**Hand-over after customer visit: pressure-side pool cleaner**

The customer is a consumer pool brand that sells under its own name and has its products made under contract. It wants a wheeled cleaner for in-ground pools, run only by water from the owner's booster pump. Its buyers are tired of netting leaves and won't have electricity in the water. Plan for 40,000 a year.

**Supply**
- 2 bar at the pool wall, at most 40 l/min.
- Pumps differ, so owners must be able to raise or lower the speed from the wall end. Some pumps pass 3 bar; the excess must be let off.
- It plugs into the quick-disconnect socket of a 1 1/2 in wall fitting: smooth bore 43.2 mm, with two lands that hold a twist-in plug from behind, 24 mm in.
- Reach from the wall: at least 8.5 m.

**Cleaning**
- At least 0.25 m/s on the floor. Walls are wanted too, but the floor comes first.
- It takes leaves, twigs and grit up to 8 mm. Inside the cleaner, bundled leaves must find no passage narrower than 25 mm.
- It stirs up dirt in corners that it can't enter.
- It holds at least 2.5 litres of debris and is emptied without tools.
- If it gets stuck on steps or ladders, it frees itself within 4 minutes.

**Handling and life**
- Without hose, debris container and anything that trails behind: at most 450 mm long and 240 mm wide.
- Complete with hose: at most 6 kg dry.
- It drains by itself when lifted out.
- It lives in chlorinated or salt water and full sun.
- The brand sells spares: owners change wearing parts with a screwdriver.

The maker is a contract manufacturer with machining, sheet-metal, moulding and assembly shops, and regular suppliers of castings, textiles, rubber, springs, tube, extrusions and standard parts.

The designer's answer:

## What 2 bar leaves at the cleaner

Everything runs on the pressure that survives the hose. At 33 l/min, 9.1 m of hose with a 15 mm bore runs at 3.1 m/s and loses about 0.6 bar (friction factor 0.021 × 605 diameters × 4.8 kPa). A 12 mm bore would lose 1.9 bar, nearly the whole supply. I take 15 mm bore and 20 mm outside. After the fittings I plan on 0.75 bar at the manifold, which gives jets of √(2 × 75,000 / 1,000) = 12.2 m/s.

The load cases are:
- **Floor:** 0.25 m/s on a 180 mm wheel is 27 rpm.
- **Wall:** the cleaner should weigh about 3 N under water. Lifting that at 90 mm radius takes 0.27 N m.
- **Stuck:** the pull must not depend on wheel grip.

## Main choices

| Question | Chosen | Alternative | Why it loses |
|---|---|---|---|
| Lifting debris | Water jets up an open throat | Impeller in the throat | Leaves and twigs catch on its blades |
| Wheels | Three, all driven | Four | On a dished floor one of them lifts |
| Reduction | Two gear stages | One stage of 19.5:1 | A 17-tooth pinion needs a 331 mm wheel at module 1 |
| Drive to the right wheels | Two toothed belts | Gears | Each wheel needs an idler to keep its direction |
| Getting free | Timed side jet in the hose | Reversing gearbox | It only spins wheels that have lost their grip |
| Debris container | Pleated mesh bag | Rigid box | It is bulky even when empty |

## Turning a 4 mm jet into wheel torque

An 80 mm turbine runs freely on the drive shaft, so motor and output share one axis. The jet gives 12.6 mm² × (12.2 m/s)² × 1,000 kg/m³ = 1.9 N at 35 mm radius, or 0.066 N m. Two stages of 17 to 75 teeth make 19.5:1, so 1.3 N m at stall before losses. I count on 1 N m at stall and 0.5 N m at 30 rpm, to be tested.

At 1 N m the last mesh carries 1,000 / 37.5 = 27 N. On a 4.8 mm face that is about 19 MPa at the tooth root, against a yield of about 60 MPa for acetal; wear and fatigue are to be tested.

The left wheel sits on a flat of the shaft. At the right end a double pulley drives both right wheels at 1:1 through belts of 5 mm pitch. The axle blocks slide 2.5 mm either way to fit and tension them; once in the housing, its hub openings leave about 1.3 mm of that. The stub axles are 6 mm steel. With 25 N on one wheel, 33 mm out from its block, the stress is 825 / 21.2 = 39 MPa.

Ten ball bearings with acetal races run wet, so the drive needs no shaft seals.

## Throat, jets and balance

The throat is 57 mm across. Three 2.2 mm jets stand in it, two in front and one behind. Their blocks leave 37 mm between them on the middle line and 30 mm at their corners, which is the narrowest passage.

A head float holds the cleaner upright. It makes the cleaner almost weightless, so a 45 × 38 × 25 mm steel bar lies in the keel, below the axles: 42.8 cm³ × 6.95 g/cm³ = 297 g net, or 2.9 N. That is nearly all the underwater weight.

A ball nozzle at the rear pushes forward and tilts up to 30 degrees to curve the path. Beside the drive, a 1.04 m tail hose whips through the corners. An M6 screw throttles it.

## Getting free every three minutes

A valve in the hose holds a small impeller and six 4:1 stages, 4,096:1 in all. They turn a diverter once in about 3 minutes. For a sixth of each turn it shuts the main port and opens a 7.5 mm side jet. At 31 l/min this pulls with 0.52 kg/s × 11.7 m/s = 6 N.

The diverter slides on raised lands 1 mm wide round the ports. Water reaches under the rest of the disc, so pressure holds it down only over the ports. On a flat plate the thrust would load the last small pinion far more.

## Hose and wall end

The PVC hose sinks at about 34 g a metre, so nine floats carry it. Three swivels let it untwist. They run on balls, with no seal where they turn: they weep a little but turn freely.

At the wall, a relief poppet on a 12 mm seat is held by 30 N and lifts at 30 / 113 mm² = 0.27 MPa, or 2.7 bar. Backing off its cap spills water and slows the wheels. A disc with a 12 mm hole in the plug can be hooked out for weak pumps.

The relief spring is coiled from 316 wire, as 304 would pit before the other 316 parts do. At 30 N its 1.2 mm wire, coiled to a mean diameter of 9.2 mm, carries 8 × 30 × 9.2 / (π × 1.2³) = 407 MPa in shear. The coil's curvature raises that to about 485 MPa, a third of the tensile strength of hard-drawn 316. The 3 mm lift adds more, to be worked out once the number of coils is set.

## Materials and processes

At 40,000 a year nearly every shape earns a mould. Walls are mostly 2 to 2.4 mm with about 1 degree of draft. Moulded inner threads are stripped off their cores, so they are shallow and in acetal.

| Pieces | Material | Process |
|---|---|---|
| Base, water parts, tubes, wheels, hub caps, bag collar, valve case and cap, wall connector | ASA, for sun | Injection moulded; manifold and jet block get welded lids |
| Top and rear cover | PC | Injection moulded |
| Frame, turbine cover | ABS | Injection moulded; slides form the frame's bearing pockets |
| Turbine, gears, pulleys, axle blocks, thrust jet and housing, tail connector, swivels, nuts, valve collar and timer, strainer cap, relief poppet and cap | Acetal | Injection moulded; blocks moulded over their axles |
| Tyres, wear rings and collars | TPU | Injection moulded |
| Floats | HDPE | Moulded halves, welded |
| Strainer bowl | Copolyester, clear | Injection moulded |
| Diffuser, restrictor disc | PP | Injection moulded |
| Drive shaft, stub axles | 316 steel | Turned from 6 mm bar; flats milled on the drive shaft |
| Ballast | 316 steel | Sawn from flat bar |
| Bag | Fabric | Cut and sewn |
| Scrubber | Foam | Sawn from tube |
| Relief spring | 316 steel | Coiled |

Bearings, belts, hoses, zip, strainer screen, O-rings, clips and screws are bought.

## Tubes inside, assembly and service

There are no cables. Three PVC tubes of 8 mm bore run from the manifold to the front jets, thrust jet and tail, each clamped behind a bead.

1. Ballast, manifold, front jets with their tube, and tail connector go into the base.
2. The frame is built up outside with gears, belts and wheels, then lowered in and screwed down.
3. Thrust jet and the other two tubes follow, then the vacuum tube with the feed pipe, the covers and the head float.
4. Inlet swivel, bag, tail and hose set come last.

The bag unlatches by hand and opens with a zip. Tyres stretch on. The left wheel comes off after its cap and one E-clip; a right wheel must also be pulled off its pulley's keyed hub, which stays inside.

## Check against the brief

| Target | Verdict |
|---|---|
| 2 bar, 40 l/min | To be tested; estimate 31 to 35 l/min at 2.2 bar, about 5% less at 2 bar |
| Speed trimmed at the wall | Disc and relief cap provided; range to be tested |
| Excess pressure let off | Opens at 2.7 bar by calculation; flow to be tested |
| 43.2 mm socket | Met: 43 mm lugs, O-ring squeezed (3 − 2.45) / 3 = 18% |
| Reach 8.5 m | Met: 9.5 m with fittings |
| 0.25 m/s | To be tested; 30 rpm gives 0.28 m/s |
| Walls | To be tested, and doubtful |
| Grit 8 mm, passage 25 mm | Passages met: 11 mm under the mouth, 30 mm between the corners of the jet blocks. Lifting isn't shown: the water rises at about 0.5 m/s by estimate, and 8 mm grit sinks at 0.4 to 0.6 m/s; if it stays down, the vacuum jets must be wider |
| Corners | To be tested |
| 2.5 litres, no tools | Emptying met; volume to be tested, estimate nearly 3 litres |
| Free within 4 minutes | To be tested; estimated cycle 2.7 to 3.5 minutes |
| 450 × 240 mm | Met: 400 mm to the end of the float, 214 mm over the tyres |
| 6 kg | Estimate 5.3 kg, to be weighed |
| Drains by itself | Four 6 mm holes; to be tested |
| Chlorine, salt, sun | To be tested; PC covers and outer acetal parts need UV-stabilised grades, and acetal a soak in chlorinated water, which attacks it |
| Wearing parts by screwdriver | Met for bag, tyres, left wheel and tail rings; right wheels, belts and bearings to be tested. Two tubes on ear clamps run through the frame, and need screw clamps if their ends can't pass it |

These weak spots stay open:
- **Wall climbing:** at 0.75 bar the thrust jet gives at most 1.9 N of the 3 N needed. The vacuum jets press the wheels on with at most 1.7 N, so the tyres need a friction coefficient of at least 1.1 / 1.7 = 0.65. If they grip less when wet, wider vacuum jets must press harder.
- **Hard debris:** acorns thicker than 11 mm are pushed along, not swallowed. The customer must say whether they matter.
- **Balance:** the weight lies only about 15 mm inside the wheel triangle, by estimate. Less ballast would tip the cleaner on its nose. The thrust jet, 152 mm up, tips it over the triangle's slanted front edge with up to about 240 N mm, against 3 × 15 = 45 N mm from the weight. Unless drag and float are shown to make up the rest, the jet must sit lower.

design.py (build123d, millimetres) builds the pieces and their assembly, and ends with product, the parts list, where each made piece names the folder of its shop programs. Its other words: bodies: what moves as one, the first standing still; joins: how the copies of a body hold; joints: a tree, each at 0 in the pose drawn; holds_by: the pair that keeps a setting, or hand, or load; flexible: thin and springy; stops: copies that meet at the end of a range; couples: gears, screws, belts and cables; rolls: how it runs on the floor; springs: their two ends; order: each copy with the way it comes from, and how far; show: about six seconds of the product at work; comes_out: pulls right out; along: threaded on before the wire is fixed; tube: a soft hose that may be pinched shut; in_place: wound, tied or threaded where it sits; yearly: how many are made in a year; spec: the ratings, loads, sizes and flows of such a product; drives: what moves each axis. Part 1 of 3:

FILE: design.py
"""Three-wheeled pressure-side pool cleaner with its bag, sweep tail and feed hose.
x runs to the rear from the drive shaft, -y to the single left wheel, z up from the floor."""
from functools import cache
from math import acos, atan2, copysign, cos, degrees, hypot, pi, radians, sin, sqrt, tan

from build123d import *


WALL = 2.4
THIN = 2.0
DRAFT = 1.0  # degrees
SLOPE = 0.015  # least draft on cores, mm a mm
STRETCH = 0.02  # of tyres and hoses on what they grip; they are drawn unstretched
CUT = Mode.SUBTRACT
CLIP = Mode.INTERSECT

# Wheels
WHEEL_R = 90
TYRE_W = 26
TRACK = 94  # centre line to the middle of a tyre
RIM_R, RIM_IN, RIM_W = 87.2, 79.5, 21
LIP_R = 79
DISH = [(16.2, 9), (45, 7.6), (RIM_IN + 0.5, 3.5)]  # outer face of the wheel disc: radius, height
SWIRL = [(-53, 58), (-36, 45), (-25, 25), (-23, 2), (-30, -26), (-32, -49), (-25, -74.5)]  # one of three relief ribs
CAP_R = 16.5
AXLE_Z = WHEEL_R
FRONT_X, REAR_X = -122.5, 70

# Housing
SEAM_Z = 88
FLOOR_Z = 11
HALF_W = 75
NOSE_X, NOSE_ANGLE, NOSE_TIP = -141, 30, -176
BACK_X, BACK_LEFT_X, KEEL_X = 117, 79, 127
KEEL_W = 24
TUBE_X, TUBE_Y = -43, 9
THROAT_R = 28.5
THROAT_Z = 42
TOWER_TOP = 170
# Underside of the nose at three stations: y, then x at four heights
NOSE_LEVELS = (64, 38, 18, FLOOR_Z)
NOSE_ROWS = [(-80, -92, -81, -63, -52), (5, -138, -118, -92, -81), (80, -170, -124, -86, -74)]
OUTER_STEP = [(4, FLOOR_Z, 2), (9, 24, 6), (100, 52), (150, 68)]
MIDDLE_STEP = [(44, FLOOR_Z, 6), (54, 22, 6), (100, 50), (104, 70)]
MIDDLE_Y = (-52, 48)
KEEL_STEP = [(64, FLOOR_Z, 40), (116, 52, 40), (KEEL_X - 0.3, 78, 12)]
MOUTH = [(28.5, 0), (27.5, -22), (28, -48), (25, -69), (13, -76), (-1, -65), (-21, -29), (-29.5, 0), (-27, 24), (-17, 49), (-3, 57), (11, 49), (24, 23)]  # about the throat
# Hood of the top cover: y, then its height at five places from nose to back
HOOD_AT = (0.015, 0.075, 0.22, 0.48, 1)
HOOD_ROWS = [(-78, 97, 109, 120, 127, 126), (-68, 99, 114, 128, 138, 141), (-50, 100, 117, 134, 147, 153), (-25, 101, 119, 137, 151, 166),
             (15, 101, 119, 136, 148, 166), (48, 101, 118, 130, 140, 157), (68, 102, 118, 126, 132, 144), (78, 100, 114, 121, 125, 131)]
CREST_BOW = [(-43, 39.5), (-46, 39.47), (-72, 36), (-95, 24), (-110, 8), (-113, 0)]  # x, half width
CREST_AT, CREST_DRAFT = 165, 1.8  # height at which the crest's plan is given, and its draft
CREST_TOP = [(-116, 118), (-109, 150), (-96, 182), (-76, 206), (-43, 223), (0, 235), (50, 241)]
SCOOP = [(42, 243), (45, 220), (51.8, 198), (70, 183.6), (95, 178.7), (135, 175)]
CHEEK_W = 26.3

# Vacuum tube and feed pipe
VENTURI_TOP = 112
TUBE_TOP = 263
FEED_X, FEED_FOOT, FEED_BEND, FEED_TILT = 21, 56, 230, 17
RIB_SCREWS = (145, 172, 199)
ARM_Z, ARM_TILT = 211, 4
HEAD_FLOAT_AT, HEAD_FLOAT_L, HEAD_FLOAT_R, HEAD_FLOAT_WALL = 98, 136, 36.5, 3  # its seam, along the arm
JET_Z, TAIL_Z = 152, 112
JET_SCREW_Y, TAIL_SCREW_Z = 14, 15
JET_FIXINGS, JET_PILOT_R = [(10.5, 9), (-10.5, -9)], 3  # the jet housing's own screws, under the rear cover
SUNK_R = 3.65  # of a countersunk head
SPRUE_MARK = (25, 1)

# Drive
SHAFT_R = 3
FLAT = 2  # axis to the flat of the drive shaft
BEARING_R, BEARING_W = 11, 7
MODULE, PINION_TEETH, WHEEL_TEETH, BACKLASH = 1, 17, 75, 0.2
GEAR_CENTRES = MODULE * (PINION_TEETH + WHEEL_TEETH) / 2
COUNTER_DROP = 20  # degrees below the drive shaft
COUNTER_X = -GEAR_CENTRES * cos(radians(COUNTER_DROP))
COUNTER_Z = AXLE_Z - GEAR_CENTRES * sin(radians(COUNTER_DROP))
TURBINE_R, BLADES, TURBINE_Y = 40, 18, -47.4  # y: the floor of its bearing seat
BELT_PITCH, PULLEY_TEETH, BELT_W = 5, 28, 5
PITCH_R = BELT_PITCH * PULLEY_TEETH / (2 * pi)
PULLEY_R = PITCH_R - 0.4
PULLEY_Y, PULLEY_W, BELT_TAKE_UP = 57, 12.5, 2.5
FRAME_Z = COUNTER_Z  # underside of the frame's floor
FRAME_LEFT, FRAME_INNER, FRAME_RIGHT = -62.5, -32, 47  # faces that look at the gears and tubes
FRAME_SCREWS = [(-104, 20, 44), (-103, -20, 52), (72, -43, 52), (88, 26, 64)]  # x, y, top of the base's boss
FRAME_PILOTS = {0: 0, 3: 0.5}  # the wells that locate the frame on their bosses, and their extra play lengthwise
NOSE_SCREW = (-121.5, 13.5, 100)  # holds the top cover from below: x, y, foot of the cover's boss
VENTURI_SCREW_R, VENTURI_SCREW_ANGLES, POST_TOP = 41, (59, 239), 104
BLOCK_SCREW_X, BLOCK_SCREW_Y = 13, 38
GUARD_SCREWS = [(-91, -41), (53, -41)]
CLIP_T, GROOVE_R = 0.7, 2  # DIN 6799 size 4

# Water parts in the base
LID_Z = THROAT_Z - THIN
MANIFOLD_Z = 26
JET_W, JET_DRAFT = 19, 0.6  # half width of a jet block at the floor
JET_BORE, TURBINE_BORE, THRUST_BORE = 2.2, 4, 4
NOZZLE_AT = (35, -40)
THRUST_BARB, TAIL_BARB = (41, -1), (41, 19)
MANIFOLD_SCREWS = [(0, -19), (45, 40)]
# Under water the cleaner weighs 3 N. The ballast lies in the keel, under the head float, and is the least that keeps this between the three wheels.
BALLAST, BALLAST_AT = (45, 38, 25), (85, 0, 49)
DRAINS, DRAIN_R = [(-69, -52), (-79, -27), (-87, 36), (-85, 56)], 3  # at the foot of the nose
PILOT_R, CLEAR_R, BOSS_R = 1.4, 1.95, 3.7  # for 3.5 mm thread-forming screws

# Hoses
HOSE_R, HOSE_BORE = 10, 7.5
TAIL_R, TAIL_BORE = 6.5, 4
TUBE_R, TUBE_BORE = 5.5, 4
BARB_L = 24
NUT_AF, NUT_L = 26, 14
FLOAT_L, FLOAT_R = 126, 29
COLLAR_L, RING_W = 25, 11

# Threads are moulded. Inner ones are stripped off their cores, so they are in acetal and no deeper than 2.5% of their diameter or 1 mm
FLANK, FLANK_PLAY = 30, 0.05

ON_TUBE = Location((TUBE_X, TUBE_Y, 0))
ON_TOWER = Location((KEEL_X, 0, SEAM_Z), (0, DRAFT, 0))  # the outer face of the rear wall leans back
TOWER_WALL = 3
SUNK_Z = TOWER_WALL - 0.2  # top of a countersunk head in that wall
ON_INLET = Location((FEED_X, TUBE_Y, FEED_BEND), (0, FEED_TILT, 0))
ON_ARM = Location((FEED_X, TUBE_Y, ARM_Z), (0, 90 - ARM_TILT, 0))
ON_JET = ON_TOWER * Location((-TOWER_WALL, 0, JET_Z - SEAM_Z), (0, 90, 0))
ON_TAIL = ON_TOWER * Location((-TOWER_WALL, 0, TAIL_Z - SEAM_Z), (0, 90, 0))
FLIP = Rot(180, 0, 0)


def rightward(x, y, z, turn=0):
    """A place on a transverse axis, with its z pointing to the right."""
    return Location((x, y, z), (-90, 0, turn))


def leftward(x, y, z, turn=0):
    return Location((x, y, z), (90, 0, turn))


def polar(r, angle):
    return r * cos(radians(angle)), r * sin(radians(angle))


# ---------------------------------------------------------------- sketches and features

def sketch(points, plane=Plane.XY):
    """A closed outline: (u, v) is a corner, (u, v, r) a rounded corner, a list of points a smooth curve."""
    ends = [(Vector(*p[0]), Vector(*p[-1])) if isinstance(p, list) else (Vector(*p[:2]),) * 2 for p in points]
    runs = []
    for k, p in enumerate(points):
        if isinstance(p, list):
            spots = [Vector(*q) for q in p]
            runs.append((spots[0], Edge.make_three_point_arc(*spots) if len(p) == 3 else Edge.make_spline(spots), spots[-1]))
        elif len(p) == 3:
            c = ends[k][0]
            a, b = (ends[k - 1][1] - c).normalized(), (ends[(k + 1) % len(points)][0] - c).normalized()
            half = radians(a.get_angle(b)) / 2
            start, end = c + a * (p[2] / tan(half)), c + b * (p[2] / tan(half))
            runs.append((start, Edge.make_three_point_arc(start, c + (a + b).normalized() * (p[2] / sin(half) - p[2]), end), end))
        else:
            runs.append((ends[k][0], None, ends[k][0]))
    edges = []
    for (_, edge, end), (start, _, _) in zip(runs, runs[1:] + runs[:1]):
        edges += [edge] if edge else []
        edges += [Edge.make_line(end, start)] if (end - start).length > 1e-6 else []
    return plane * Face(Wire(edges))


def inset(points, by):
    """The outline moved inward, by one amount or by one for each side."""
    flat = [q for p in points for q in (p if isinstance(p, list) else [p])]
    n, moved = len(flat), []
    by = by if isinstance(by, (list, tuple)) else [by] * n
    hand = 1 if sum(a[0] * b[1] - a[1] * b[0] for a, b in zip(flat, flat[1:] + flat[:1])) > 0 else -1
    for k, p in enumerate(flat):
        u, v = (Vector(*p[:2]) - Vector(*flat[k - 1][:2])).normalized(), (Vector(*flat[(k + 1) % n][:2]) - Vector(*p[:2])).normalized()
        turn = u.cross(v).Z
        shift = Vector(-u.Y, u.X) * by[k] if abs(turn) < 1e-6 else (v * by[k - 1] - u * by[k]) / turn
        radius = [max(p[2] - (by[k] + by[k - 1]) / 2 * (1 if turn * hand > 0 else -1), 0.4)] if len(p) == 3 else []
        moved.append((p[0] + hand * shift.X, p[1] + hand * shift.Y, *radius))
    moved = iter(moved)
    return [[next(moved) for _ in p] if isinstance(p, list) else next(moved) for p in points]


def rectangle(x0, x1, y0, y1, r=0):
    return [(x, y, r) if r else (x, y) for x, y in ((x0, y0), (x1, y0), (x1, y1), (x0, y1))]


def draw(points, z0, z1, lean=DRAFT, wall=0, at=None, plane=Plane.XY, mode=Mode.ADD):
    """Extrudes an outline from z0 to z1 with draft: it has its size at z0 (or `at`) and narrows toward z1."""
    leans = lean if isinstance(lean, (list, tuple)) else [lean] * sum(len(p) if isinstance(p, list) else 1 for p in points)
    way, at = (1 if z1 > z0 else -1), (z0 if at is None else at)
    sizes = [[wall / cos(radians(a)) + way * (z - at) * tan(radians(a)) for a in leans] for z in (z0, z1)]
    loft([sketch(inset(points, s), plane.offset(z)) for s, z in zip(sizes, (z0, z1))], ruled=True, mode=mode)


def across(points, y0, y1, mode=Mode.ADD):
    """Extrudes a side outline (x, z) from y0 to y1."""
    extrude(sketch(points, Plane.XZ.offset(-y0)), y1 - y0, dir=(0, 1, 0), mode=mode)


def turn(*points, at=Location(), mode=Mode.ADD):
    """Revolves a section (radius, height) about the z of a place."""
    revolve(at * sketch(points, Plane.XZ), Axis(at.position, Plane(at).z_dir), mode=mode)


def pin(r, z0, z1, at=Location(), slope=SLOPE, mode=Mode.ADD):
    """A boss or cored hole of radius r at z0 that narrows toward z1."""
    turn((0, z0), (r, z0), (r - slope * abs(z1 - z0), z1), (0, z1), at=at, mode=mode)


def hole(r, z0, z1, at=Location(), slope=0):
    pin(r, z0, z1, at, slope, CUT)


def barb(z, way=1, r=HOSE_BORE, length=BARB_L, ridge=0.5):
    """Outline of a hose tail from its shoulder at z to its tip."""
    shank = round(r * (1 + STRETCH) + 0.02, 2)
    steps = [(shank, 0), (shank, 0.36), (r + ridge, 0.38), (shank, 0.66), (shank, 0.72), (r + ridge, 0.74), (r - 0.4, 1)]
    return [(radius, z + way * length * s) for radius, s in steps]


def skin(rows, stations, spacing):
    """A smooth face over a set of curves: stations are parameters along them, spacing says where each one lies."""
    ribs = [Edge.make_spline([Vector(row.geom_adaptor().Value(t)) for row in rows], parameters=spacing) for t in stations]
    across_at = [spacing[0] + (spacing[-1] - spacing[0]) * k / 24 for k in range(25)]
    return Face.make_surface_from_array_of_points([[Vector(rib.geom_adaptor().Value(s)) for s in across_at] for rib in ribs], tol=0.002, max_deg=3)


def gear_outline(module, teeth, backlash):
    """Involute spur teeth of 20 degrees; a tooth points along x."""
    pitch = module * teeth / 2
    base, root, tip = pitch * cos(radians(20)), pitch - 1.25 * module, pitch + module
    roll = lambda r: degrees(sqrt(max(r * r / base ** 2 - 1, 0)) - acos(min(base / r, 1)))
    half = lambda r: 90 / teeth - degrees(backlash / 4 / pitch) + roll(pitch) - roll(r)
    start = max(base, root)
    radii, points = (start, (start + tip) / 2, tip), []
    for k in range(teeth):
        a = 360 * k / teeth
        flanks = [[polar(r, a - half(r)) for r in radii], [polar(r, a + half(r)) for r in radii[::-1]]]
        points += [polar(root, a - half(start)), *flanks, polar(root, a + half(start))] if root < base else flanks
    return points


def cut_teeth(module, teeth, backlash, z0, z1, phase=0):
    extrude(Rot(0, 0, phase) * sketch(gear_outline(module, teeth, backlash), Plane.XY.offset(z0)), z1 - z0, dir=(0, 0, 1))


def d_bore(z0, z1, play, lean=0):
    """The hole for the drive shaft's flatted end; with a lean it widens toward z1."""
    r, flat = SHAFT_R + play, FLAT + play
    side = sqrt(r * r - flat * flat)
    way = 1 if z1 > z0 else -1
    extrude(sketch([[(flat, way * side), (-r, 0), (flat, -way * side)]], Plane.XY.offset(z0)), abs(z1 - z0), dir=(0, 0, way), taper=-lean, mode=CUT)


def ridge(r, height, pitch, z0, turns, start=0, at=Location()):
    """A right-hand trapezoid thread that stands on the radius r, inward if its height is negative. Its blunt ends lie in the plane y = 0, where the mould parts."""
    half = lambda share: pitch / 4 - FLANK_PLAY / 2 + (0.5 - share) * abs(height) * tan(radians(FLANK))
    section = [(r + share * height, side * half(share)) for share, side in ((-0.3, 1), (1, 1), (1, -1), (-0.3, -1))]
    with BuildPart(mode=Mode.PRIVATE) as half_turn:
        sweep(sketch(section, Plane.XZ), Edge.make_helix(pitch, pitch / 2, r), is_frenet=True)
    for k in range(round(2 * turns)):
        add(at * Location((0, 0, z0 + k * pitch / 2), (0, 0, start + 180 * k)) * half_turn.part)


def beaded_spigot(z, way=1):
    """Outline of a spigot for the inner tubes from its root at z; the clip closes behind the bead."""
    steps = [(0.5, 0), (0.3, 0.6), (0.2, BEAD_AT[0] - 0.6), (0.44, BEAD_AT[0]), (0.44, BEAD_AT[1]), (-0.1, SPIGOT_L)]
    return [(TUBE_BORE + grow, z + way * s) for grow, s in steps]


# ---------------------------------------------------------------- housing

def nose_x(y):
    return NOSE_X - y * tan(radians(NOSE_ANGLE))


SEAM = [(NOSE_TIP - 1, -HALF_W), (BACK_LEFT_X, -HALF_W, 4), (BACK_X, -21), (BACK_X, HALF_W, 4), (NOSE_TIP, HALF_W, 14)]  # the nose is cut from it


@cache
def tub(wall):
    """The stepped body of the base, or with a wall the room in it."""
    top = SEAM_Z + bool(wall)
    side = lambda step: inset([(-230, FLOOR_Z), *step, (step[-1][0], 120), (-230, 120)], wall)

    def round_flanks(part, r):
        """Rounds the edges that run along the underside."""
        flanks = [face for face in part.faces() if abs(face.normal_at().Y) > 0.99]
        rims = [e for face in flanks for e in face.edges() if (e @ 0.5).Z < 69 or (e @ 0.5).X > 120 and (e @ 0.5).Z < SEAM_Z]
        fillet([e for e in rims if abs((e @ 0).X - (e @ 1).X) > 1.2 or (e @ 0.5).Z < 25 or (e @ 0.5).X > 120], max(r - wall, 0.6))

    noses = []
    for y, *xs in NOSE_ROWS:
        curve = [(nose_x(y) - 0.3, SEAM_Z + 6), (nose_x(y), SEAM_Z), *zip(xs, NOSE_LEVELS), (xs[-1] + 20, FLOOR_Z - 5)]
        spots = inset([curve, (100, 0), (100, 120), (curve[0][0], 120)], wall * 1.08)[0]
        line = Edge.make_spline([(x, y, z) for x, z in spots], parameters=[0, 0.5, 2.7, 5.6, 8.4, 10.2, 12])
        noses.append(Face(Wire([line, *Wire.make_polygon([line @ 1, (spots[-1][0], y, -5), (-260, y, -5), (-260, y, spots[0][1]), line @ 0], close=False).edges()])))
    with BuildPart() as outer:
        across(side(OUTER_STEP), -80, 80)
        with BuildPart() as middle:
            across(side(MIDDLE_STEP), -80, 80)
            draw(rectangle(-30, 160, *MIDDLE_Y), 70, 0, 2, wall, at=FLOOR_Z, mode=CLIP)
            round_flanks(middle, 3)
        draw(SEAM, top, 0, [DRAFT, 22, 26, DRAFT, DRAFT], wall, at=SEAM_Z, mode=CLIP)
        with BuildPart() as keel:
            across(side([*KEEL_STEP, (KEEL_X, SEAM_Z + 2)]), -40, 40)
            draw(rectangle(-10, KEEL_X if wall else 160, -KEEL_W, KEEL_W), top, 0, DRAFT, wall * TOWER_WALL / WALL, at=SEAM_Z, mode=CLIP)
            round_flanks(keel, 4)
        loft(noses, mode=CUT)
        if not wall:
            fillet([e for e in outer.edges() if abs((e @ 0.5).Y) > HALF_W - 1.7 and (e @ 0.5).Z < 58 and (e @ 0.5).X < 90 and abs((e @ 0).X - (e @ 1).X) > 0.5], 2)
    return outer.part


def funnel(wall, mode):
    """The mouth: it flares from the round throat to a slanted oblong in the floor. Its two halves meet behind the jet blocks."""
    rim = inset(MOUTH, -wall * 1.2)
    ring = [polar(THROAT_R + 2 * wall, degrees(atan2(y, x))) for x, y in MOUTH]
    sections = []
    for curve, z in ((rim, FLOOR_Z + bool(wall)), (ring, THROAT_Z)):
        halves = [Edge.make_spline([(x, y, z) for x, y in half], [(0, -way * 22, 0), (0, way * 22, 0)], parameters=list(range(len(half))), scale=False)
                  for half, way in ((curve[:8], 1), (curve[7:] + curve[:1], -1))]
        sections.append(ON_TUBE * Face(Wire(halves)))
    loft(sections, ruled=True, mode=mode)


def hub_notches(way, mode=CUT):
    """Half of each wheel hub's opening, open toward the seam: way is 1 in the cover and -1 in the base."""
    middle = AXLE_Z if way > 0 else SEAM_Z
    for x, r, side in ((0, 8, -1), (FRONT_X, 12.5, 1), (REAR_X, 12.5, 1)):
        across([[(x - r, middle), (x, AXLE_Z + way * r), (x + r, middle)], (x + r + 0.5, middle - way * 10), (x - r - 0.5, middle - way * 10)], *sorted((side * 66, side * 80)), mode)


def jet_notches(mode=CUT):
    for way, reach in zip((-1, 1), FOOT_U):
        foot = rectangle(*sorted((TUBE_X + way * 10, TUBE_X + way * reach)), TUBE_Y - JET_W, TUBE_Y + JET_W)
        top = sketch(inset(foot, -40 * tan(radians(JET_DRAFT))), Plane.XY.offset(FLOOR_Z + 40))
        extrude(top if top.normal_at().Z < 0 else -top, 40, taper=JET_DRAFT, mode=mode)


TONGUES = [(-155, 1), (-60, 1), (35, 1), (104, 1), (-78, -1), (40, -1)]  # x and side of the ribs that locate the top cover
FOOT_U = (34, 37)  # how far the front and the rear jet block reach into the floor


def drains(mode=CUT):
    """They empty the tub when it is lifted out; in the pool the turbine's exhaust leaves by them"""
    for x, y in DRAINS:
        pin(DRAIN_R + 0.2, FLOOR_Z - 1, FLOOR_Z + 9, Pos(x, y), 0.055, mode)


def ballast_cradle():
    """Crossed ribs with a pocket in them; the frame is its lid."""
    x, _, z = BALLAST_AT
    front, back, half = x - BALLAST[0] / 2 - 0.2, x + BALLAST[0] / 2 + 0.2, BALLAST[1] / 2 + 0.2
    with BuildPart(mode=Mode.PRIVATE) as cradle:
        for rib in (rectangle(front - 1.3, front, -14, 14), rectangle(x - 5, x - 3.7, -half - 5, half + 5), *(rectangle(front - 0.5, back + 9, y - 0.6, y + 0.6) for y in (-10, 10))):
            draw(rib, z + 8, FLOOR_Z + 1, -0.55)
        draw(rectangle(front, back, -half, half), z, z + 9, -DRAFT, mode=CUT)
    add(cradle.part)


def make_base():
    with BuildPart() as base:
        add(tub(0))
        add(tub(WALL), mode=CUT)
        funnel(WALL, Mode.ADD)
        turn((31, THROAT_Z), (33.2, THROAT_Z), (33.1, THROAT_Z + 5), (31.6, THROAT_Z + 5), (31.1, THROAT_Z + 4.4), at=ON_TUBE)  # seat of the venturi
        funnel(0, CUT)
        jet_notches()
        drains()
        hole(3, FLOOR_Z, FLOOR_Z + 0.5, Pos(*SPRUE_MARK), 1)
        with BuildPart():  # bosses and ribs that stand on the floor
            for x, y, top in FRAME_SCREWS + [(x, y, LID_Z) for x, y in MANIFOLD_SCREWS]:
                pin(BOSS_R, top, FLOOR_Z + 1, Pos(x, y), -SLOPE)
            ballast_cradle()
            pin(6, NOSE_SCREW[2], FLOOR_Z + 1, Pos(*NOSE_SCREW[:2]), -SLOPE)
            for x, side in TONGUES:
                draw(rectangle(x - 0.6, x + 0.6, *sorted((side * 70.8, side * 76))), SEAM_Z, FLOOR_Z, -0.55)
            add(tub(WALL / 2), mode=CLIP)
            draw(rectangle(-200, 140, -80, 80), SEAM_Z, SEAM_Z + 2, mode=CUT)
        x, y, top = NOSE_SCREW  # its well
        pin(6 + SLOPE * (top - SEAM_Z), SEAM_Z, top, Pos(x, y))
        hole(4.1, top - THIN, FLOOR_Z, Pos(x, y), -SLOPE)
        hole(CLEAR_R, top - THIN, top, Pos(x, y))
        for x, side in TONGUES:
            draw(rectangle(x - 0.6, x + 0.6, *sorted((side * 70.8, side * (HALF_W - THIN - 0.15)))), SEAM_Z, SEAM_Z + 3, 3)
        for x, y, top in FRAME_SCREWS + [(x, y, LID_Z) for x, y in MANIFOLD_SCREWS]:
            floor = min(p.Z for p, _ in tub(WALL).find_intersection_points(Axis((x, y, 0), (0, 0, 1))))
            hole(PILOT_R, top, floor + 1.5, Pos(x, y), SLOPE)
        # Tower for the thrust jet and the tail outlet
        height = TOWER_TOP - SEAM_Z
        draw([(BACK_X - 1, -KEEL_W), (KEEL_X, -KEEL_W), (KEEL_X, KEEL_W), (BACK_X - 1, KEEL_W), (BACK_X - 1, KEEL_W - TOWER_WALL), (KEEL_X - TOWER_WALL, KEEL_W - TOWER_WALL),
              (KEEL_X - TOWER_WALL, TOWER_WALL - KEEL_W), (BACK_X - 1, TOWER_WALL - KEEL_W)], SEAM_Z, SEAM_Z + height, [0.55, -DRAFT, 0.55, 3, 0.55, DRAFT, 0.55, 3])
        turn((0, -0.1), (SEAT_R - 0.05, -0.1), (8.95, TOWER_WALL + 0.1), (0, TOWER_WALL + 0.1), at=ON_JET, mode=CUT)
        hole(9, -0.1, TOWER_WALL + 1, ON_TAIL)
        for way in (-1, 1):
            hole(JET_PILOT_R + 0.12, -0.1, TOWER_WALL + 1, ON_JET * Pos(0, way * JET_SCREW_Y))
            hole(CLEAR_R, -0.1, TOWER_WALL + 1, ON_TAIL * Pos(way * TAIL_SCREW_Z, 0))
        for spot in JET_FIXINGS:
            turn((0, -0.1), (CLEAR_R, -0.1), (CLEAR_R, SUNK_Z - SUNK_R + CLEAR_R), (SUNK_R + 0.5, SUNK_Z + 0.5), (0, SUNK_Z + 0.5), at=ON_JET * Pos(*spot), mode=CUT)
        hub_notches(-1)
    return base.part


@cache
def hood(wall):
    """The wide lower part of the top cover, or the room in it."""
    rows = []
    for k, (y, *heights) in enumerate(HOOD_ROWS):
        before, after = HOOD_ROWS[max(k - 1, 0)], HOOD_ROWS[min(k + 1, len(HOOD_ROWS) - 1)]
        fall = [hypot(1, (b - a) / (after[0] - before[0])) for a, b in zip(before[1:], after[1:])]
        x0 = nose_x(y)
        curve = [(x0 - 0.5, SEAM_Z - 8), (x0, SEAM_Z), *((x0 + (140 - x0) * f, z) for f, z in zip(HOOD_AT, heights))]
        spots = inset([curve, (140, 60), (x0 - 1, 60)], [wall * s for s in (1.15, 1.15, 1.12, *fall[2:], 0, 0, 1.15)])[0]
        rows.append(Edge.make_spline([(x, y, z) for x, z in spots], parameters=[0, 0.8, 2, 4.6, 9.4, 16.6, 30]))
    with BuildPart() as part:
        extrude(skin(rows, [30 * (k / 28) ** 1.5 for k in range(29)], [row[0] for row in HOOD_ROWS]), 400, dir=(1, 0, -1))
        draw(SEAM, SEAM_Z - bool(wall), 180, [1.5, 9, 2, 1.5, DRAFT], wall, at=SEAM_Z, mode=CLIP)
    return part.part


def crest_plan(back):
    bow = [(x, TUBE_Y + w) for x, w in CREST_BOW] + [(x, TUBE_Y - w) for x, w in CREST_BOW[-2::-1]]
    half = CREST_BOW[0][1]
    return [bow, (45, TUBE_Y - half, 200), (104, -CHEEK_W, 60), (back, -CHEEK_W), (back, CHEEK_W), (104, CHEEK_W, 30), (45, TUBE_Y + half, 30)]


@cache
def crest(wall):
    """The tall fairing round both tubes, or the room in it."""
    with BuildPart() as part:
        draw(crest_plan(140 + wall * 2), SEAM_Z - bool(wall), 250, CREST_DRAFT, wall, at=CREST_AT)
        across(inset([CREST_TOP, (160, 246), (160, 40), (-130, 40)], wall), -60, 70, CLIP)
        fillet([e for e in part.edges() if 125 < (e @ 0.5).Z < 245 and (e @ 0.5).X < 44 and abs((e @ 0).X - (e @ 1).X) > 20], 5 - wall)
    return part.part


@cache
def canopy(wall):
    """Hood and crest, blended into one."""
    with BuildPart() as part:
        add(hood(wall))
        add(crest(wall))
        fillet([e for e in new_edges(hood(wall), crest(wall), combined=part.part) if (e @ 0.5).Z > 100 and (e @ 0.5).X < 100 and e.length > 1], 6 + wall / 2)
    return part.part


def behind_scoop(by=0):
    """Side outline of all that lies above and behind the scoop under the head float."""
    return inset([SCOOP, (170, 175), (170, 270), (41, 270)], by)


CHEEK_END = [(KEEL_X - 0.5, SEAM_Z - 2), (KEEL_X - 2.5, 190), (170, 190), (170, SEAM_Z - 2)]
NOSE_RIBS = (30, 10, -18, -38)


def make_top_cover():
    with BuildPart() as cover:
        add(canopy(0))
        with BuildPart(mode=CUT):
            add(canopy(THIN))
            hole(BOSS_R, NOSE_SCREW[2], 135, Pos(*NOSE_SCREW[:2]), -SLOPE)  # leaves a boss
        hole(PILOT_R + 0.08, NOSE_SCREW[2], NOSE_SCREW[2] + 18, Pos(*NOSE_SCREW[:2]), SLOPE)
        across(behind_scoop(), -60, 70, CUT)
        across(CHEEK_END, -60, 70, CUT)
        hole(33.7, 180, 250, ON_TUBE)
        hole(15.5, 250, 215, Pos(FEED_X + 2.6, TUBE_Y), SLOPE)
        hub_notches(1)
        with BuildPart():  # ribs behind the nose
            for y in NOSE_RIBS:
                draw(rectangle(nose_x(y) - 2, nose_x(y) + 7.5, y - 0.6, y + 0.6), SEAM_Z + 0.5, 125, -0.55)
            add(hood(THIN / 2), mode=CLIP)
    return cover.part


PLATE_Z, SCOOP_GAP = 136, 0.12  # lower edge of the rear cover, and its play on the top cover


def tower_x(z, out=0):
    return KEEL_X + (z - SEAM_Z) * tan(radians(DRAFT)) + out


def make_rear_cover():
    with BuildPart() as cover:
        across(behind_scoop(SCOOP_GAP), -60, 70)
        across(behind_scoop(THIN + SCOOP_GAP), -60, 70, CUT)
        across([(0, 100), (tower_x(100, THIN), 100), (tower_x(240.4, THIN), 240.4), (0, 238.4)], -60, 70, CLIP)
        draw(crest_plan(140), SEAM_Z, 250, CREST_DRAFT, at=CREST_AT, mode=CLIP)
        across([(tower_x(PLATE_Z, 0), PLATE_Z), (tower_x(PLATE_Z, THIN), PLATE_Z), (tower_x(177.2, THIN), 177.2), (tower_x(177.2, 0), 177.2)], 0.6 - CHEEK_W, CHEEK_W - 0.6)
        for way in (-1, 1):  # returns that meet the cheeks
            across([(KEEL_X - 1.2, PLATE_Z), (tower_x(PLATE_Z, 1), PLATE_Z), (tower_x(177.2, 1), 177.2), (KEEL_X - 2, 177.2)], *sorted((way * (CHEEK_W - 0.6), way * (CHEEK_W - 2.4))))
            hole(CLEAR_R, 2, 7, ON_JET * Pos(0, way * JET_SCREW_Y))
        hole(9.8, 2, 7, ON_JET)
        hole(10.5, 20, 40, Location((FEED_X, TUBE_Y, ARM_Z + 3), (0, 90, 0)))
    return cover.part


# ---------------------------------------------------------------- wheels; z points outward from the middle of the tyre

def make_tyre():
    w, crown, bore = TYRE_W / 2, 0.3, RIM_R * (1 - STRETCH)
    with BuildPart() as tyre:
        turn((LIP_R, -w + 0.3), (WHEEL_R - crown, -w, 3), (WHEEL_R, 0), (WHEEL_R - crown, w, 3), (LIP_R, w - 0.3), (LIP_R, RIM_W / 2), (bore, RIM_W / 2), (bore, 5.5), (RIM_R + 0.1, 4),
             (RIM_R + 0.1, -4), (bore, -5.5), (bore, -RIM_W / 2), (LIP_R, -RIM_W / 2))  # two bands grip the rim
    return tyre.part


def dish(lift):
    return [(r, z + lift) for r, z in DISH]


HUB_FLOOR = 3  # floor of the pocket under the hub cap


def wheel_disc():
    """Rim, dished disc, relief and cap pocket, which all three wheels share."""
    w = RIM_W / 2
    turn((RIM_R - 2.1, -w), (RIM_R - 0.2, -w), (RIM_R, 0), (RIM_R - 0.2, w), (RIM_R - 2.1, w), (RIM_R - 2.3, 3.5), (RIM_IN + 1.9, 3.5), (RIM_IN + 1.7, w), (RIM_IN + 0.1, w),
         (RIM_IN - 0.1, 3.5 - WALL), (RIM_R - 2.35, 3.5 - WALL))
    turn(dish(0), dish(-WALL)[::-1])
    with BuildPart(mode=Mode.PRIVATE) as relief:
        for k in range(3):
            line = [tuple(Vector(*p).rotate(Axis.Z, 120 * k))[:2] for p in SWIRL]
            edge = lambda d: [p for p in inset([line, tuple(Vector(-100, -10).rotate(Axis.Z, 120 * k))[:2]], [d] * (len(line) - 1) + [0, 0])[0]]
            extrude(sketch([edge(-0.8), edge(0.8)[::-1]]), 12, dir=(0, 0, 1))
        turn(dish(1.3), dish(-1)[::-1], mode=CLIP)
    add(relief.part)
    turn((75, 3), (RIM_IN + 0.5, 3), (RIM_IN + 0.5, 5.2), (75.2, 5.2))
    turn((0, HUB_FLOOR - WALL), (18.5, HUB_FLOOR - WALL), (18.7, 8), (0, 8))
    turn((0, HUB_FLOOR), (CAP_R, HUB_FLOOR), (CAP_R, 5.9), (CAP_R - 0.32, 6.3), (CAP_R - 0.28, 8.3), (CAP_R + 0.3, 9.1), (0, 9.1), mode=CUT)  # bead for the cap


LEFT_HUB_END = -(TRACK + FRAME_LEFT - THIN - BEARING_W) + 0.2


def make_left_wheel():
    with BuildPart() as wheel:
        wheel_disc()
        pin(6.1, 1, LEFT_HUB_END)
        for k in range(6):  # gussets
            with BuildPart(mode=Mode.PRIVATE) as gusset:
                draw(rectangle(4, 17, -0.8, 0.8), 1, -13, [0.6, 38, 0.6, 0])
            add(gusset.part.rotate(Axis.Z, 60 * k))
        d_bore(LEFT_HUB_END, HUB_FLOOR, 0.08)
        turn((0, LEFT_HUB_END), (SHAFT_R + 0.7, LEFT_HUB_END), (FLAT - 0.2, LEFT_HUB_END + 1.9), (0, LEFT_HUB_END + 1.9), mode=CUT)
    return wheel.part


OUTER_BEARING = HUB_FLOOR - BEARING_W
SOCKET = (OUTER_BEARING - THIN, -TYRE_W / 2)  # floor and mouth of the socket for the pulley hub
HUB_R, HUB_FLAT = 11, 9.6


def keyed_hub(z0, z1, grow, mode):
    """A round spigot with two flats."""
    r, flat = HUB_R + grow, HUB_FLAT + grow
    side = sqrt(r * r - flat * flat)
    extrude(sketch([[(flat, side), (0, r), (-flat, side)], [(-flat, -side), (0, -r), (flat, -side)]], Plane.XY.offset(z0)), z1 - z0, dir=(0, 0, 1), taper=DRAFT, mode=mode)


def bearing_seat(floor):
    """Outline of a pocket for a bearing, from its floor to its mouth: a land that grips lightly, then draft and a lead-in. The next part shuts each bearing in."""
    return [(BEARING_R - 0.03, floor), (BEARING_R - 0.03, floor + 2.8), (BEARING_R + 0.04, floor + BEARING_W - 0.6), (BEARING_R + 0.45, floor + BEARING_W)]


def make_right_wheel():
    with BuildPart() as wheel:
        wheel_disc()
        pin(13.4, 1, SOCKET[1])
        turn((0, HUB_FLOOR), *bearing_seat(OUTER_BEARING)[::-1], (8.6, OUTER_BEARING), (8.5, SOCKET[0]), (0, SOCKET[0]), mode=CUT)
        keyed_hub(SOCKET[1], SOCKET[0], 0, CUT)
    return wheel.part


def make_hub_cap():
    with BuildPart() as cap:
        turn((0, 10.9), (6, 10.9, 60), (CAP_R - 0.5, 9.8), (CAP_R - 0.36, 9), (CAP_R - 0.36, 6.2), (CAP_R - 0.02, 5.8), (CAP_R - 0.6, HUB_FLOOR), (14.8, HUB_FLOOR), (14.6, 8.3), (6, 9.2), (0, 9.2))
    return cap.part


# ---------------------------------------------------------------- vacuum tube, feed pipe and head float

def bore_r(z):
    """Inside of venturi and vacuum tube, which widens upward from the throat."""
    return THROAT_R + (z - THROAT_Z) * 0.009


LATCH_W, LATCH_Z = 18, (207, 241)
CATCH_WINDOW = (198, 203)
KEY_W, KEY_Z = 2.4, VENTURI_TOP + 4  # clocks the vacuum tube, and with it the feed pipe, in the venturi
VENTURI_LUGS = [Rot(0, 0, a) * Pos(VENTURI_SCREW_R, 0) for a in VENTURI_SCREW_ANGLES]


def make_venturi():
    z, r, foot = VENTURI_TOP, bore_r(VENTURI_TOP), THROAT_Z + 0.3
    with BuildPart() as tube:
        for lug in VENTURI_LUGS:  # pockets for the screws into the frame
            draw(rectangle(-13, 6, -6, 6, 2), z + 9, POST_TOP, plane=Plane(lug))
        draw(rectangle(r + 2, r + 6.2, -3.2, 3.2, 1), z + 9, KEY_Z - 2.3)  # round the keyway
        turn((0, foot), (30.3, foot), (30.85, foot + 0.8), (r + 2.8, z - 3), (r + 4.2, z - 1), (r + 4.4, z + 9), (0, z + 9))
        turn((0, foot), (THROAT_R, foot), (r, z), (r + THIN + 0.03, z), (r + THIN + 0.16, z + 8.4), (r + THIN + 0.5, z + 9), (0, z + 9), mode=CUT)
        for lug in VENTURI_LUGS:
            draw(rectangle(-7.4, 4.2, -4.2, 4.2, 0.6), z + 9, POST_TOP + THIN, plane=Plane(lug), mode=CUT)
            hole(CLEAR_R, POST_TOP, POST_TOP + THIN, lug)
        draw(rectangle(r + 1, r + 4.4, -KEY_W / 2 - 0.05, KEY_W / 2 + 0.05), KEY_Z - 0.5, z + 9.1, -1.5, mode=CUT)
    return tube.part


def make_vacuum_tube():
    low, top = bore_r(VENTURI_TOP), bore_r(TUBE_TOP)
    with BuildPart() as tube:
        turn((low, VENTURI_TOP), (low + THIN, VENTURI_TOP), (top + THIN, TUBE_TOP), (top + 0.5, TUBE_TOP), (bore_r(TUBE_TOP - 1), TUBE_TOP - 1))
        with BuildPart() as badges:  # oval pads on both sides
            for side in (Plane.XZ, Plane.XZ.rotated((0, 0, 180))):
                with BuildSketch(side):
                    with Locations((0, 250)):
                        Ellipse(16, 9.5)
                extrude(amount=40)
            with BuildSketch(Plane.YZ):  # and the grip ribs of the latch
                with Locations(*[(0, LATCH_Z[0] + 4.5 + 5 * k) for k in range(3)]):
                    Rectangle(2 * LATCH_W - 5, 2.4)
            extrude(amount=-40)
            turn((top + 1, 200), (top + THIN + 1, 200), (top + THIN + 1.1, TUBE_TOP), (top + 1, TUBE_TOP), mode=CLIP)
        slot = [(-LATCH_W, LATCH_Z[1]), (-LATCH_W, LATCH_Z[0]), (LATCH_W, LATCH_Z[0]), (LATCH_W, LATCH_Z[1]), (LATCH_W - 1.5, LATCH_Z[1]), (LATCH_W - 1.5, LATCH_Z[0] + 2),
                (1.5 - LATCH_W, LATCH_Z[0] + 2), (1.5 - LATCH_W, LATCH_Z[1])]
        extrude(sketch(slot, Plane.YZ), 40, dir=(-1, 0, 0), mode=CUT)  # frees the tongue, which presses the bag's prong out of its window
        extrude(sketch(rectangle(-8.5, 8.5, *CATCH_WINDOW), Plane.YZ), 40, dir=(-1, 0, 0), mode=CUT)  # under the top cover
        # Key and rib for the feed pipe
        across(rectangle(low + 1.2, low + 4.2, KEY_Z, KEY_Z + 8), -KEY_W / 2, KEY_W / 2)
        across([(low + 1.2, RIB_SCREWS[0] - 7), (-TUBE_X + 8, RIB_SCREWS[0] - 7, 4), (-TUBE_X + 8, RIB_SCREWS[-1] + 7, 4), (low + 1.8, RIB_SCREWS[-1] + 7)], 0, THIN)
        for z in RIB_SCREWS:
            pin(BOSS_R, 1, 9, rightward(-TUBE_X, 0, z))
            hole(PILOT_R + 0.08, 9, 0, rightward(-TUBE_X, 0, z), SLOPE)
    return tube.part


FEED_BORE = 9.1
ON_RISER, RISER = Pos(FEED_X, TUBE_Y), (FEED_BORE, 7.3)  # its bore at the foot and at the bend
NECK_L, NECK_SHOULDER = 16.6, 5
NECK_MEET = 8  # the slanted neck is cored by two upright pins that meet at this height
NECK_BORE = [(0, 0, RISER[1], NECK_MEET, 7.15), (4, NECK_MEET, 7.6, 22, 7.85)]  # x of each pin, and height and radius at its ends
NECK_ROOT, NECK_PITCH, NECK_THREAD_Z, NECK_TURNS = 10.5, 2.5, 8.6, 2.5
ARM_R, ARM_L, ARM_ROOT, ARM_GROOVE = 8, 58, 32, (47, 50.5)  # the head float is pushed on, and snaps into the groove
ARM_BORE = [(11.5, 2.6, 3.75), (ARM_L + 1, 4.1, 5.8)]  # its core draws out level: distance, rise and radius at each end


def disc(r):
    return sketch([[(r, 0), (0, r), (-r, 0)], [(-r, 0), (0, -r), (r, 0)]])


def make_feed_pipe():
    with BuildPart() as pipe:
        turn((0, FEED_FOOT), (FEED_BORE + 1.6, FEED_FOOT), (FEED_BORE + 2.2, FEED_FOOT + 4), (9.7, FEED_BEND), (0, FEED_BEND), at=ON_RISER)
        with Locations(ON_INLET.position):
            Sphere(10.2, rotation=(90, 0, 0))
        turn((0, 0), (10, 0), (10, NECK_SHOULDER - 2.2), (12.6, NECK_SHOULDER - THIN), (12.6, NECK_SHOULDER), (NECK_ROOT, NECK_SHOULDER), (NECK_ROOT, NECK_L - 0.5), (NECK_ROOT - 0.5, NECK_L), (0, NECK_L), at=ON_INLET)
        pin(ARM_R - 0.2, 5, ARM_ROOT + 1, Location((FEED_X, TUBE_Y, ARM_Z + ARM_ROOT * sin(radians(ARM_TILT))), (0, 90, 0)), 0)  # up to its root the arm lies level round its core
        near, far = ARM_GROOVE
        turn((0, ARM_ROOT), (ARM_R, ARM_ROOT), (ARM_R, near - 0.5), (ARM_R - 0.45, near), (ARM_R - 0.45, far - 0.3), (ARM_R, far), (ARM_R, far + 3), (ARM_R - 0.9, ARM_L), (0, ARM_L), at=ON_ARM)
        across([(-5, RIB_SCREWS[0] - 7, 4), (FEED_X - 9, RIB_SCREWS[0] - 7), (FEED_X - 9, RIB_SCREWS[-1] + 7), (-5, RIB_SCREWS[-1] + 7, 4)], TUBE_Y - WALL, TUBE_Y)
        for z in RIB_SCREWS:
            hole(CLEAR_R, -WALL, 0, rightward(0, TUBE_Y, z))
        loft([Location((FEED_X + x, TUBE_Y, ARM_Z + z), (0, 90, 0)) * disc(r) for x, z, r in ARM_BORE], mode=CUT)
        turn((0, FEED_FOOT), (FEED_BORE + 0.7, FEED_FOOT), (RISER[0], FEED_FOOT + 1.5), (RISER[1], FEED_BEND), (0, FEED_BEND), at=ON_RISER, mode=CUT)
        for x, z0, r0, z1, r1 in NECK_BORE:
            turn((0, z0), (r0, z0), (r1, z1), (0, z1), at=ON_RISER * Pos(x, 0, FEED_BEND), mode=CUT)
        ridge(NECK_ROOT, 0.55, NECK_PITCH, NECK_THREAD_Z, NECK_TURNS, at=ON_INLET)
    return pipe.part


def egg(length, r, end, wall=0.0):
    """Half of a float's outline, from its seam to the radius `end`."""
    rows = [(1, 0), (0.975, 0.25), (0.89, 0.52), (0.72, 0.76), (0.5, 0.91)]
    return [(f * (r - wall), s * (length - wall)) for f, s in rows] + [(end, length - wall)]


def seam_bead():
    turn((HEAD_FLOAT_R - 0.8, 0), (HEAD_FLOAT_R + 0.5, 0), (HEAD_FLOAT_R + 0.45, 1.2), (HEAD_FLOAT_R - 0.8, 3))


def make_head_float_front():
    half, wall = HEAD_FLOAT_L / 2, HEAD_FLOAT_WALL
    deep, bead = HEAD_FLOAT_AT - ARM_L, HEAD_FLOAT_AT - ARM_GROOVE[1]
    with BuildPart() as shell:  # z points forward from the seam
        turn(egg(half, HEAD_FLOAT_R, ARM_R + 2.2), (ARM_R + 0.9, half), (ARM_R + 0.3, half - 1), (ARM_R + 0.05, bead + 3.6), (ARM_R - 0.35, bead + 1.8), (ARM_R - 0.37, bead + 0.4),
             (ARM_R + 0.02, bead + 0.1), (ARM_R, bead - 3), (ARM_R - 0.8, deep), (0, deep), (0, deep - THIN), (ARM_R + 2, deep - THIN),
             egg(half, HEAD_FLOAT_R, ARM_R + 2.7, wall)[::-1], (HEAD_FLOAT_R - wall + 0.02, -2), (HEAD_FLOAT_R - 1.55, -2), (HEAD_FLOAT_R - 1.5, 0))
        seam_bead()
    return shell.part


def make_head_float_back():
    half, wall = HEAD_FLOAT_L / 2, HEAD_FLOAT_WALL
    with BuildPart() as shell:
        turn(egg(half, HEAD_FLOAT_R, 9.5), (7, half, 1), (6.5, half - 9), (0, half - 9), (0, half - 9 - THIN), (8.4, half - 9 - THIN), egg(half, HEAD_FLOAT_R, 9, wall)[::-1])
        seam_bead()
        hole(HEAD_FLOAT_R - 1.5, 0, 2.1, slope=0.025)
    return shell.part


BAG_COLLAR_H, BAG_COLLAR_R, BEAD_Z = 50, 33.3, 47  # the bag's neck is tied on under the bead
COLLAR_FIT, CATCH_Z, CATCH_R = bore_r(TUBE_TOP) - 0.15, CATCH_WINDOW[1] - TUBE_TOP - 0.3, bore_r(CATCH_WINDOW[1])
COLLAR_BORE = [(COLLAR_FIT - THIN - 0.72, CATCH_Z - 3.5), (COLLAR_FIT - THIN, 1.6), (31, 2.6), (31.5, BAG_COLLAR_H)]

def make_bag_collar():
    fit = COLLAR_FIT
    with BuildPart() as collar:
        turn((0, -22), (fit - 2.6, -22), (fit - 0.9, -21.6), (fit - 0.2, -20), (fit, -0.1), (BAG_COLLAR_R, 0.35), (BAG_COLLAR_R, BEAD_Z), (BAG_COLLAR_R + 1.6, BEAD_Z + 0.2),
             (BAG_COLLAR_R + 1.6, BEAD_Z + 1.2), (BAG_COLLAR_R, BAG_COLLAR_H), (0, BAG_COLLAR_H))
        with BuildPart():  # the prong runs on to a window below the tongue, as the mould can't leave a ledge inside the tube
            turn((20, -20.2), (fit - 0.3, -20.2), (CATCH_R - 0.15, CATCH_Z), (CATCH_R + 0.8, CATCH_Z), (CATCH_R - 0.9, CATCH_Z - 3.5), (20, CATCH_Z - 3.5))
            draw(rectangle(-40, -20, -7, 7), -20, CATCH_Z - 5, 0.6, mode=CLIP)
        with BuildPart():  # grip ribs over the prong
            for k in range(3):
                turn((32, 4 + 4 * k), (BAG_COLLAR_R + 0.8, 4.3 + 4 * k), (BAG_COLLAR_R + 0.8, 5.7 + 4 * k), (32, 6 + 4 * k))
            draw(rectangle(-40, -20, -9, 9), 0, 20, 0, mode=CLIP)
        turn((0, CATCH_Z - 3.5), *COLLAR_BORE, (0, BAG_COLLAR_H), mode=CUT)
        with BuildPart(mode=CUT):  # outlines of the two finger pads
            across([(-8, 3), (-8, 21), (8, 21), (8, 3), (6.8, 3), (6.8, 19.8), (-6.8, 19.8), (-6.8, 3)], -40, 40)
            hole(BAG_COLLAR_R - 0.6, 0, 30)
    return collar.part


# ---------------------------------------------------------------- filter bag; x runs along its hem, y up from it, z to the left

HEM_Z, HEM_TILT = 292, 20
ON_NECK = ON_TUBE * Location((0, 0, HEM_Z), (0, 0, -18))
ON_BAG = ON_NECK * Rot(0, HEM_TILT, 0) * Rot(90, 0, 0)
CLOTH, PLEATS = 0.8, 4
FOLDS = PLEATS * CLOTH / 2  # half of the room between the panels' edges, which pleats and zip fill
# The cloth as it hangs, in rows from the hem up and from front to back: x, y, fullness to the left, fullness to the right
BAG_ROWS = [
    [(-40, -3, -2, -2), (-34, -3, 15, 15), (-18, -3, 29.5, 29.5), (7, -3, 33, 33), (28, -3, 23, 23), (39, -3, 9, 9), (55, -3, 1, 1), (82, -3, 1, 1), (110, -3, 1, 1), (138, -3, -2, -2)],
    [(-46, 13, -2, -2), (-41, 13, 15, 15), (-25, 13, 30.5, 30.5), (2, 13, 35, 35), (24, 13, 27, 27), (42, 13, 18, 15), (62, 13, 16, 6), (84, 13, 17, 5), (105, 13, 11, 5), (124, 13, -2, -2)],
    [(-51, 30, -2, -2), (-44, 30, 15, 15), (-27, 31, 30, 30), (-2, 33, 35, 35), (23, 35, 30, 30), (46, 37, 20, 20), (67, 38, 26, 11), (86, 38, 24, 7), (102, 37, 12, 6), (115, 35, -2, -2)],
    [(-51, 46, -2, -2), (-42, 47, 11, 11), (-22, 49, 23, 25), (3, 52, 20, 28), (29, 58, 27, 26), (55, 64, 26, 20), (81, 68, 19, 15), (103, 69, 26, 19), (122, 67, 13, 11), (137, 64, -2, -2)],
    [(-48, 56, -2, -2), (-37, 58, 6, 6), (-17, 60, 12, 14), (7, 65, 10, 16), (35, 77, 19, 18), (66, 95, 23, 17), (104, 105, 12, 21), (143, 106, 26, 24), (177, 95, 19, 17), (195, 76, -2, -2)],
    [(-44, 64, -2, -2), (-33, 66, -2, -2), (-14, 68, -2, -2), (8, 74, -2, -2), (34, 100, -2, -2), (72, 130, -2, -2), (130, 146, -2, -2), (196, 150, -2, -2), (234, 124, -2, -2), (246, 84, -2, -2)]]


@cache
def drape(side):
    """The inner face of the left (1) or right (-1) panel."""
    rows = [Edge.make_spline([(x, y, side * (left if side > 0 else right)) for x, y, left, right in row], parameters=[0, 0.7, 1.6, 2.6, 3.6, 4.6, 5.7, 6.9, 8, 9]) for row in BAG_ROWS]
    return Face.make_surface_from_array_of_points([[row.position_at(0) if k == 0 else Vector(row.geom_adaptor().Value(k / 4)) for k in range(37)] for row in rows], tol=0.01, max_deg=3)


def cloth(side, depth, height=170):
    face = drape(side)
    thicken(face, depth * (1 if face.normal_at(0.5, 0.5).Z * side > 0 else -1), clean=False)
    with Locations((100, height / 2, side * 30)):
        Box(340, height, 60, mode=CLIP)


def make_left_bag_panel():
    with BuildPart() as panel:
        cloth(1, CLOTH)
    return panel.part


def make_right_bag_panel():
    with BuildPart() as panel:
        cloth(-1, CLOTH)
    return panel.part


# Seams, from the front of the hem over the top, and on round the debris pocket to the back of the hem
TOP_SEAM = [(-43, 0), (-47.5, 10), (-52, 23), (-54, 38), (-51.5, 53), (-43, 64.5), (-28, 67.5), (-8, 70), (10, 77), (29, 96), (50, 116), (72, 131), (97, 140.5), (130, 146.5), (175, 152.5), (200, 150), (220, 139.5)]
ZIP_SEAM = [TOP_SEAM[-1], (236, 121), (245, 99), (242, 81), (228, 75), (200, 75), (175, 74.5), (152, 69.5), (131, 58), (119, 43), (116, 31), (121, 19), (130, 8), (134, 0)]
PLEAT_FOLD = [(196, 104, 20), (140, 86, 40), (98, 48, 30), (55, 44, 40), (10, 62, 40), (-41, 56, 12), (-45.5, 26, 40), (-39.6, 0)]
HEM = [(134, 3), (115, 8), (90, 11), (60, 9.5), (42, 16), (29, 27), (15, 34.5), (0, 37.5), (-14, 35.5), (-29, 28), (-39.5, 15), (-43, 0),
       (-39.5, -15), (-29, -28.5), (-14, -36), (0, -38), (15, -35), (30, -25), (42, -13.5), (62, -6.5), (100, -7), (134, -3)]
ZIP_W, TIE_W = 10, 3.6
CUFF_TOP, CUFF_ANGLE = TUBE_TOP + BEAD_Z - HEM_Z - 0.1, 359


def make_bag_pleat():
    """Four of them lie folded between the panels. The flow opens them, and the bag then holds nearly 3 litres."""
    with BuildPart() as pleat:
        extrude(sketch([TOP_SEAM, *PLEAT_FOLD]), CLOTH, dir=(0, 0, 1))
    return pleat.part


def make_bag_gusset():
    with BuildPart() as gusset:  # the bag's floor
        extrude(sketch([HEM]), CLOTH, dir=(0, 0, 1))
        with BuildSketch():
            with Locations((CLOTH / 2 * tan(radians(HEM_TILT)), 0)):
                Ellipse(BAG_COLLAR_R / cos(radians(HEM_TILT)) + 0.25, BAG_COLLAR_R + 0.1)
        extrude(amount=CLOTH, mode=CUT)
    return gusset.part


def make_bag_neck():
    with BuildPart() as cuff:  # sewn into the gusset, and tied on the collar through the open zip
        revolve(sketch(rectangle(BAG_COLLAR_R, BAG_COLLAR_R + CLOTH, -CUFF_TOP, CUFF_TOP), Plane.XZ), Axis.Z, CUFF_ANGLE)
        split(bisect_by=Plane.XY.rotated((0, HEM_TILT, 0)), keep=Keep.TOP)
    return cuff.part


def make_zip():
    inside = inset([ZIP_SEAM, TOP_SEAM[0], PLEAT_FOLD[0][:2]], [ZIP_W] * (len(ZIP_SEAM) - 1) + [0, 0, 0])[0]
    with BuildPart() as part:
        extrude(sketch([ZIP_SEAM, inside[::-1]], Plane.XY.offset(-FOLDS)), 2 * FOLDS, dir=(0, 0, 1))
        with Locations(Location((*ZIP_SEAM[-2], 0), (0, 0, 35))):  # slider and pull tab
            with Locations((2, 0)):
                Box(5, 11, 7)
            with Locations((5, -8)):
                Box(1.6, 20, 7)
            with Locations((5, -13)):
                Box(2, 5, 3.5, mode=CUT)
    return part.part


# ---------------------------------------------------------------- frame and drive

FRAME_PLAN = [(nose_x(FRAME_LEFT - THIN) + 16, FRAME_LEFT - THIN), (64, FRAME_LEFT - THIN), (96, -21), (96, FRAME_RIGHT + THIN), (nose_x(FRAME_RIGHT + THIN) + 16, FRAME_RIGHT + THIN)]
DECK_Z = FRAME_Z + 2.2
PLATE_T, BARREL_R, HEEL_Y = 4, 5.4, 25.2  # of an axle block
# Bearing pockets of the frame, each at its floor and opening along z
POCKETS = [leftward(0, FRAME_LEFT - THIN, AXLE_Z), leftward(COUNTER_X, FRAME_LEFT - THIN, COUNTER_Z),
           rightward(0, FRAME_RIGHT + THIN, AXLE_Z), rightward(COUNTER_X, FRAME_INNER + THIN, COUNTER_Z)]
SHAFT_HOLE_R = SHAFT_R + 0.5
CORE_HOLE_R = BEARING_R + 0.8  # lets the mould reach the inner pocket
# The output gear and the turbine's bearings lie between the left wall and a pad on the inner wall, so the shaft has no groove there
PAD_W, PAD_Y, PAD_Z = 6.2, TURBINE_Y + 2 * BEARING_W + 0.3, AXLE_Z - 5.5
SKIRT_Z = AXLE_Z - TURBINE_R


def pad_relief(mode):
    """The way by which the mould reaches the pad's underside."""
    draw(rectangle(-PAD_W, PAD_W, PAD_Y, FRAME_INNER + 0.12), PAD_Z, SKIRT_Z - 1, [-3, -3, -0.55, -3], mode=mode)
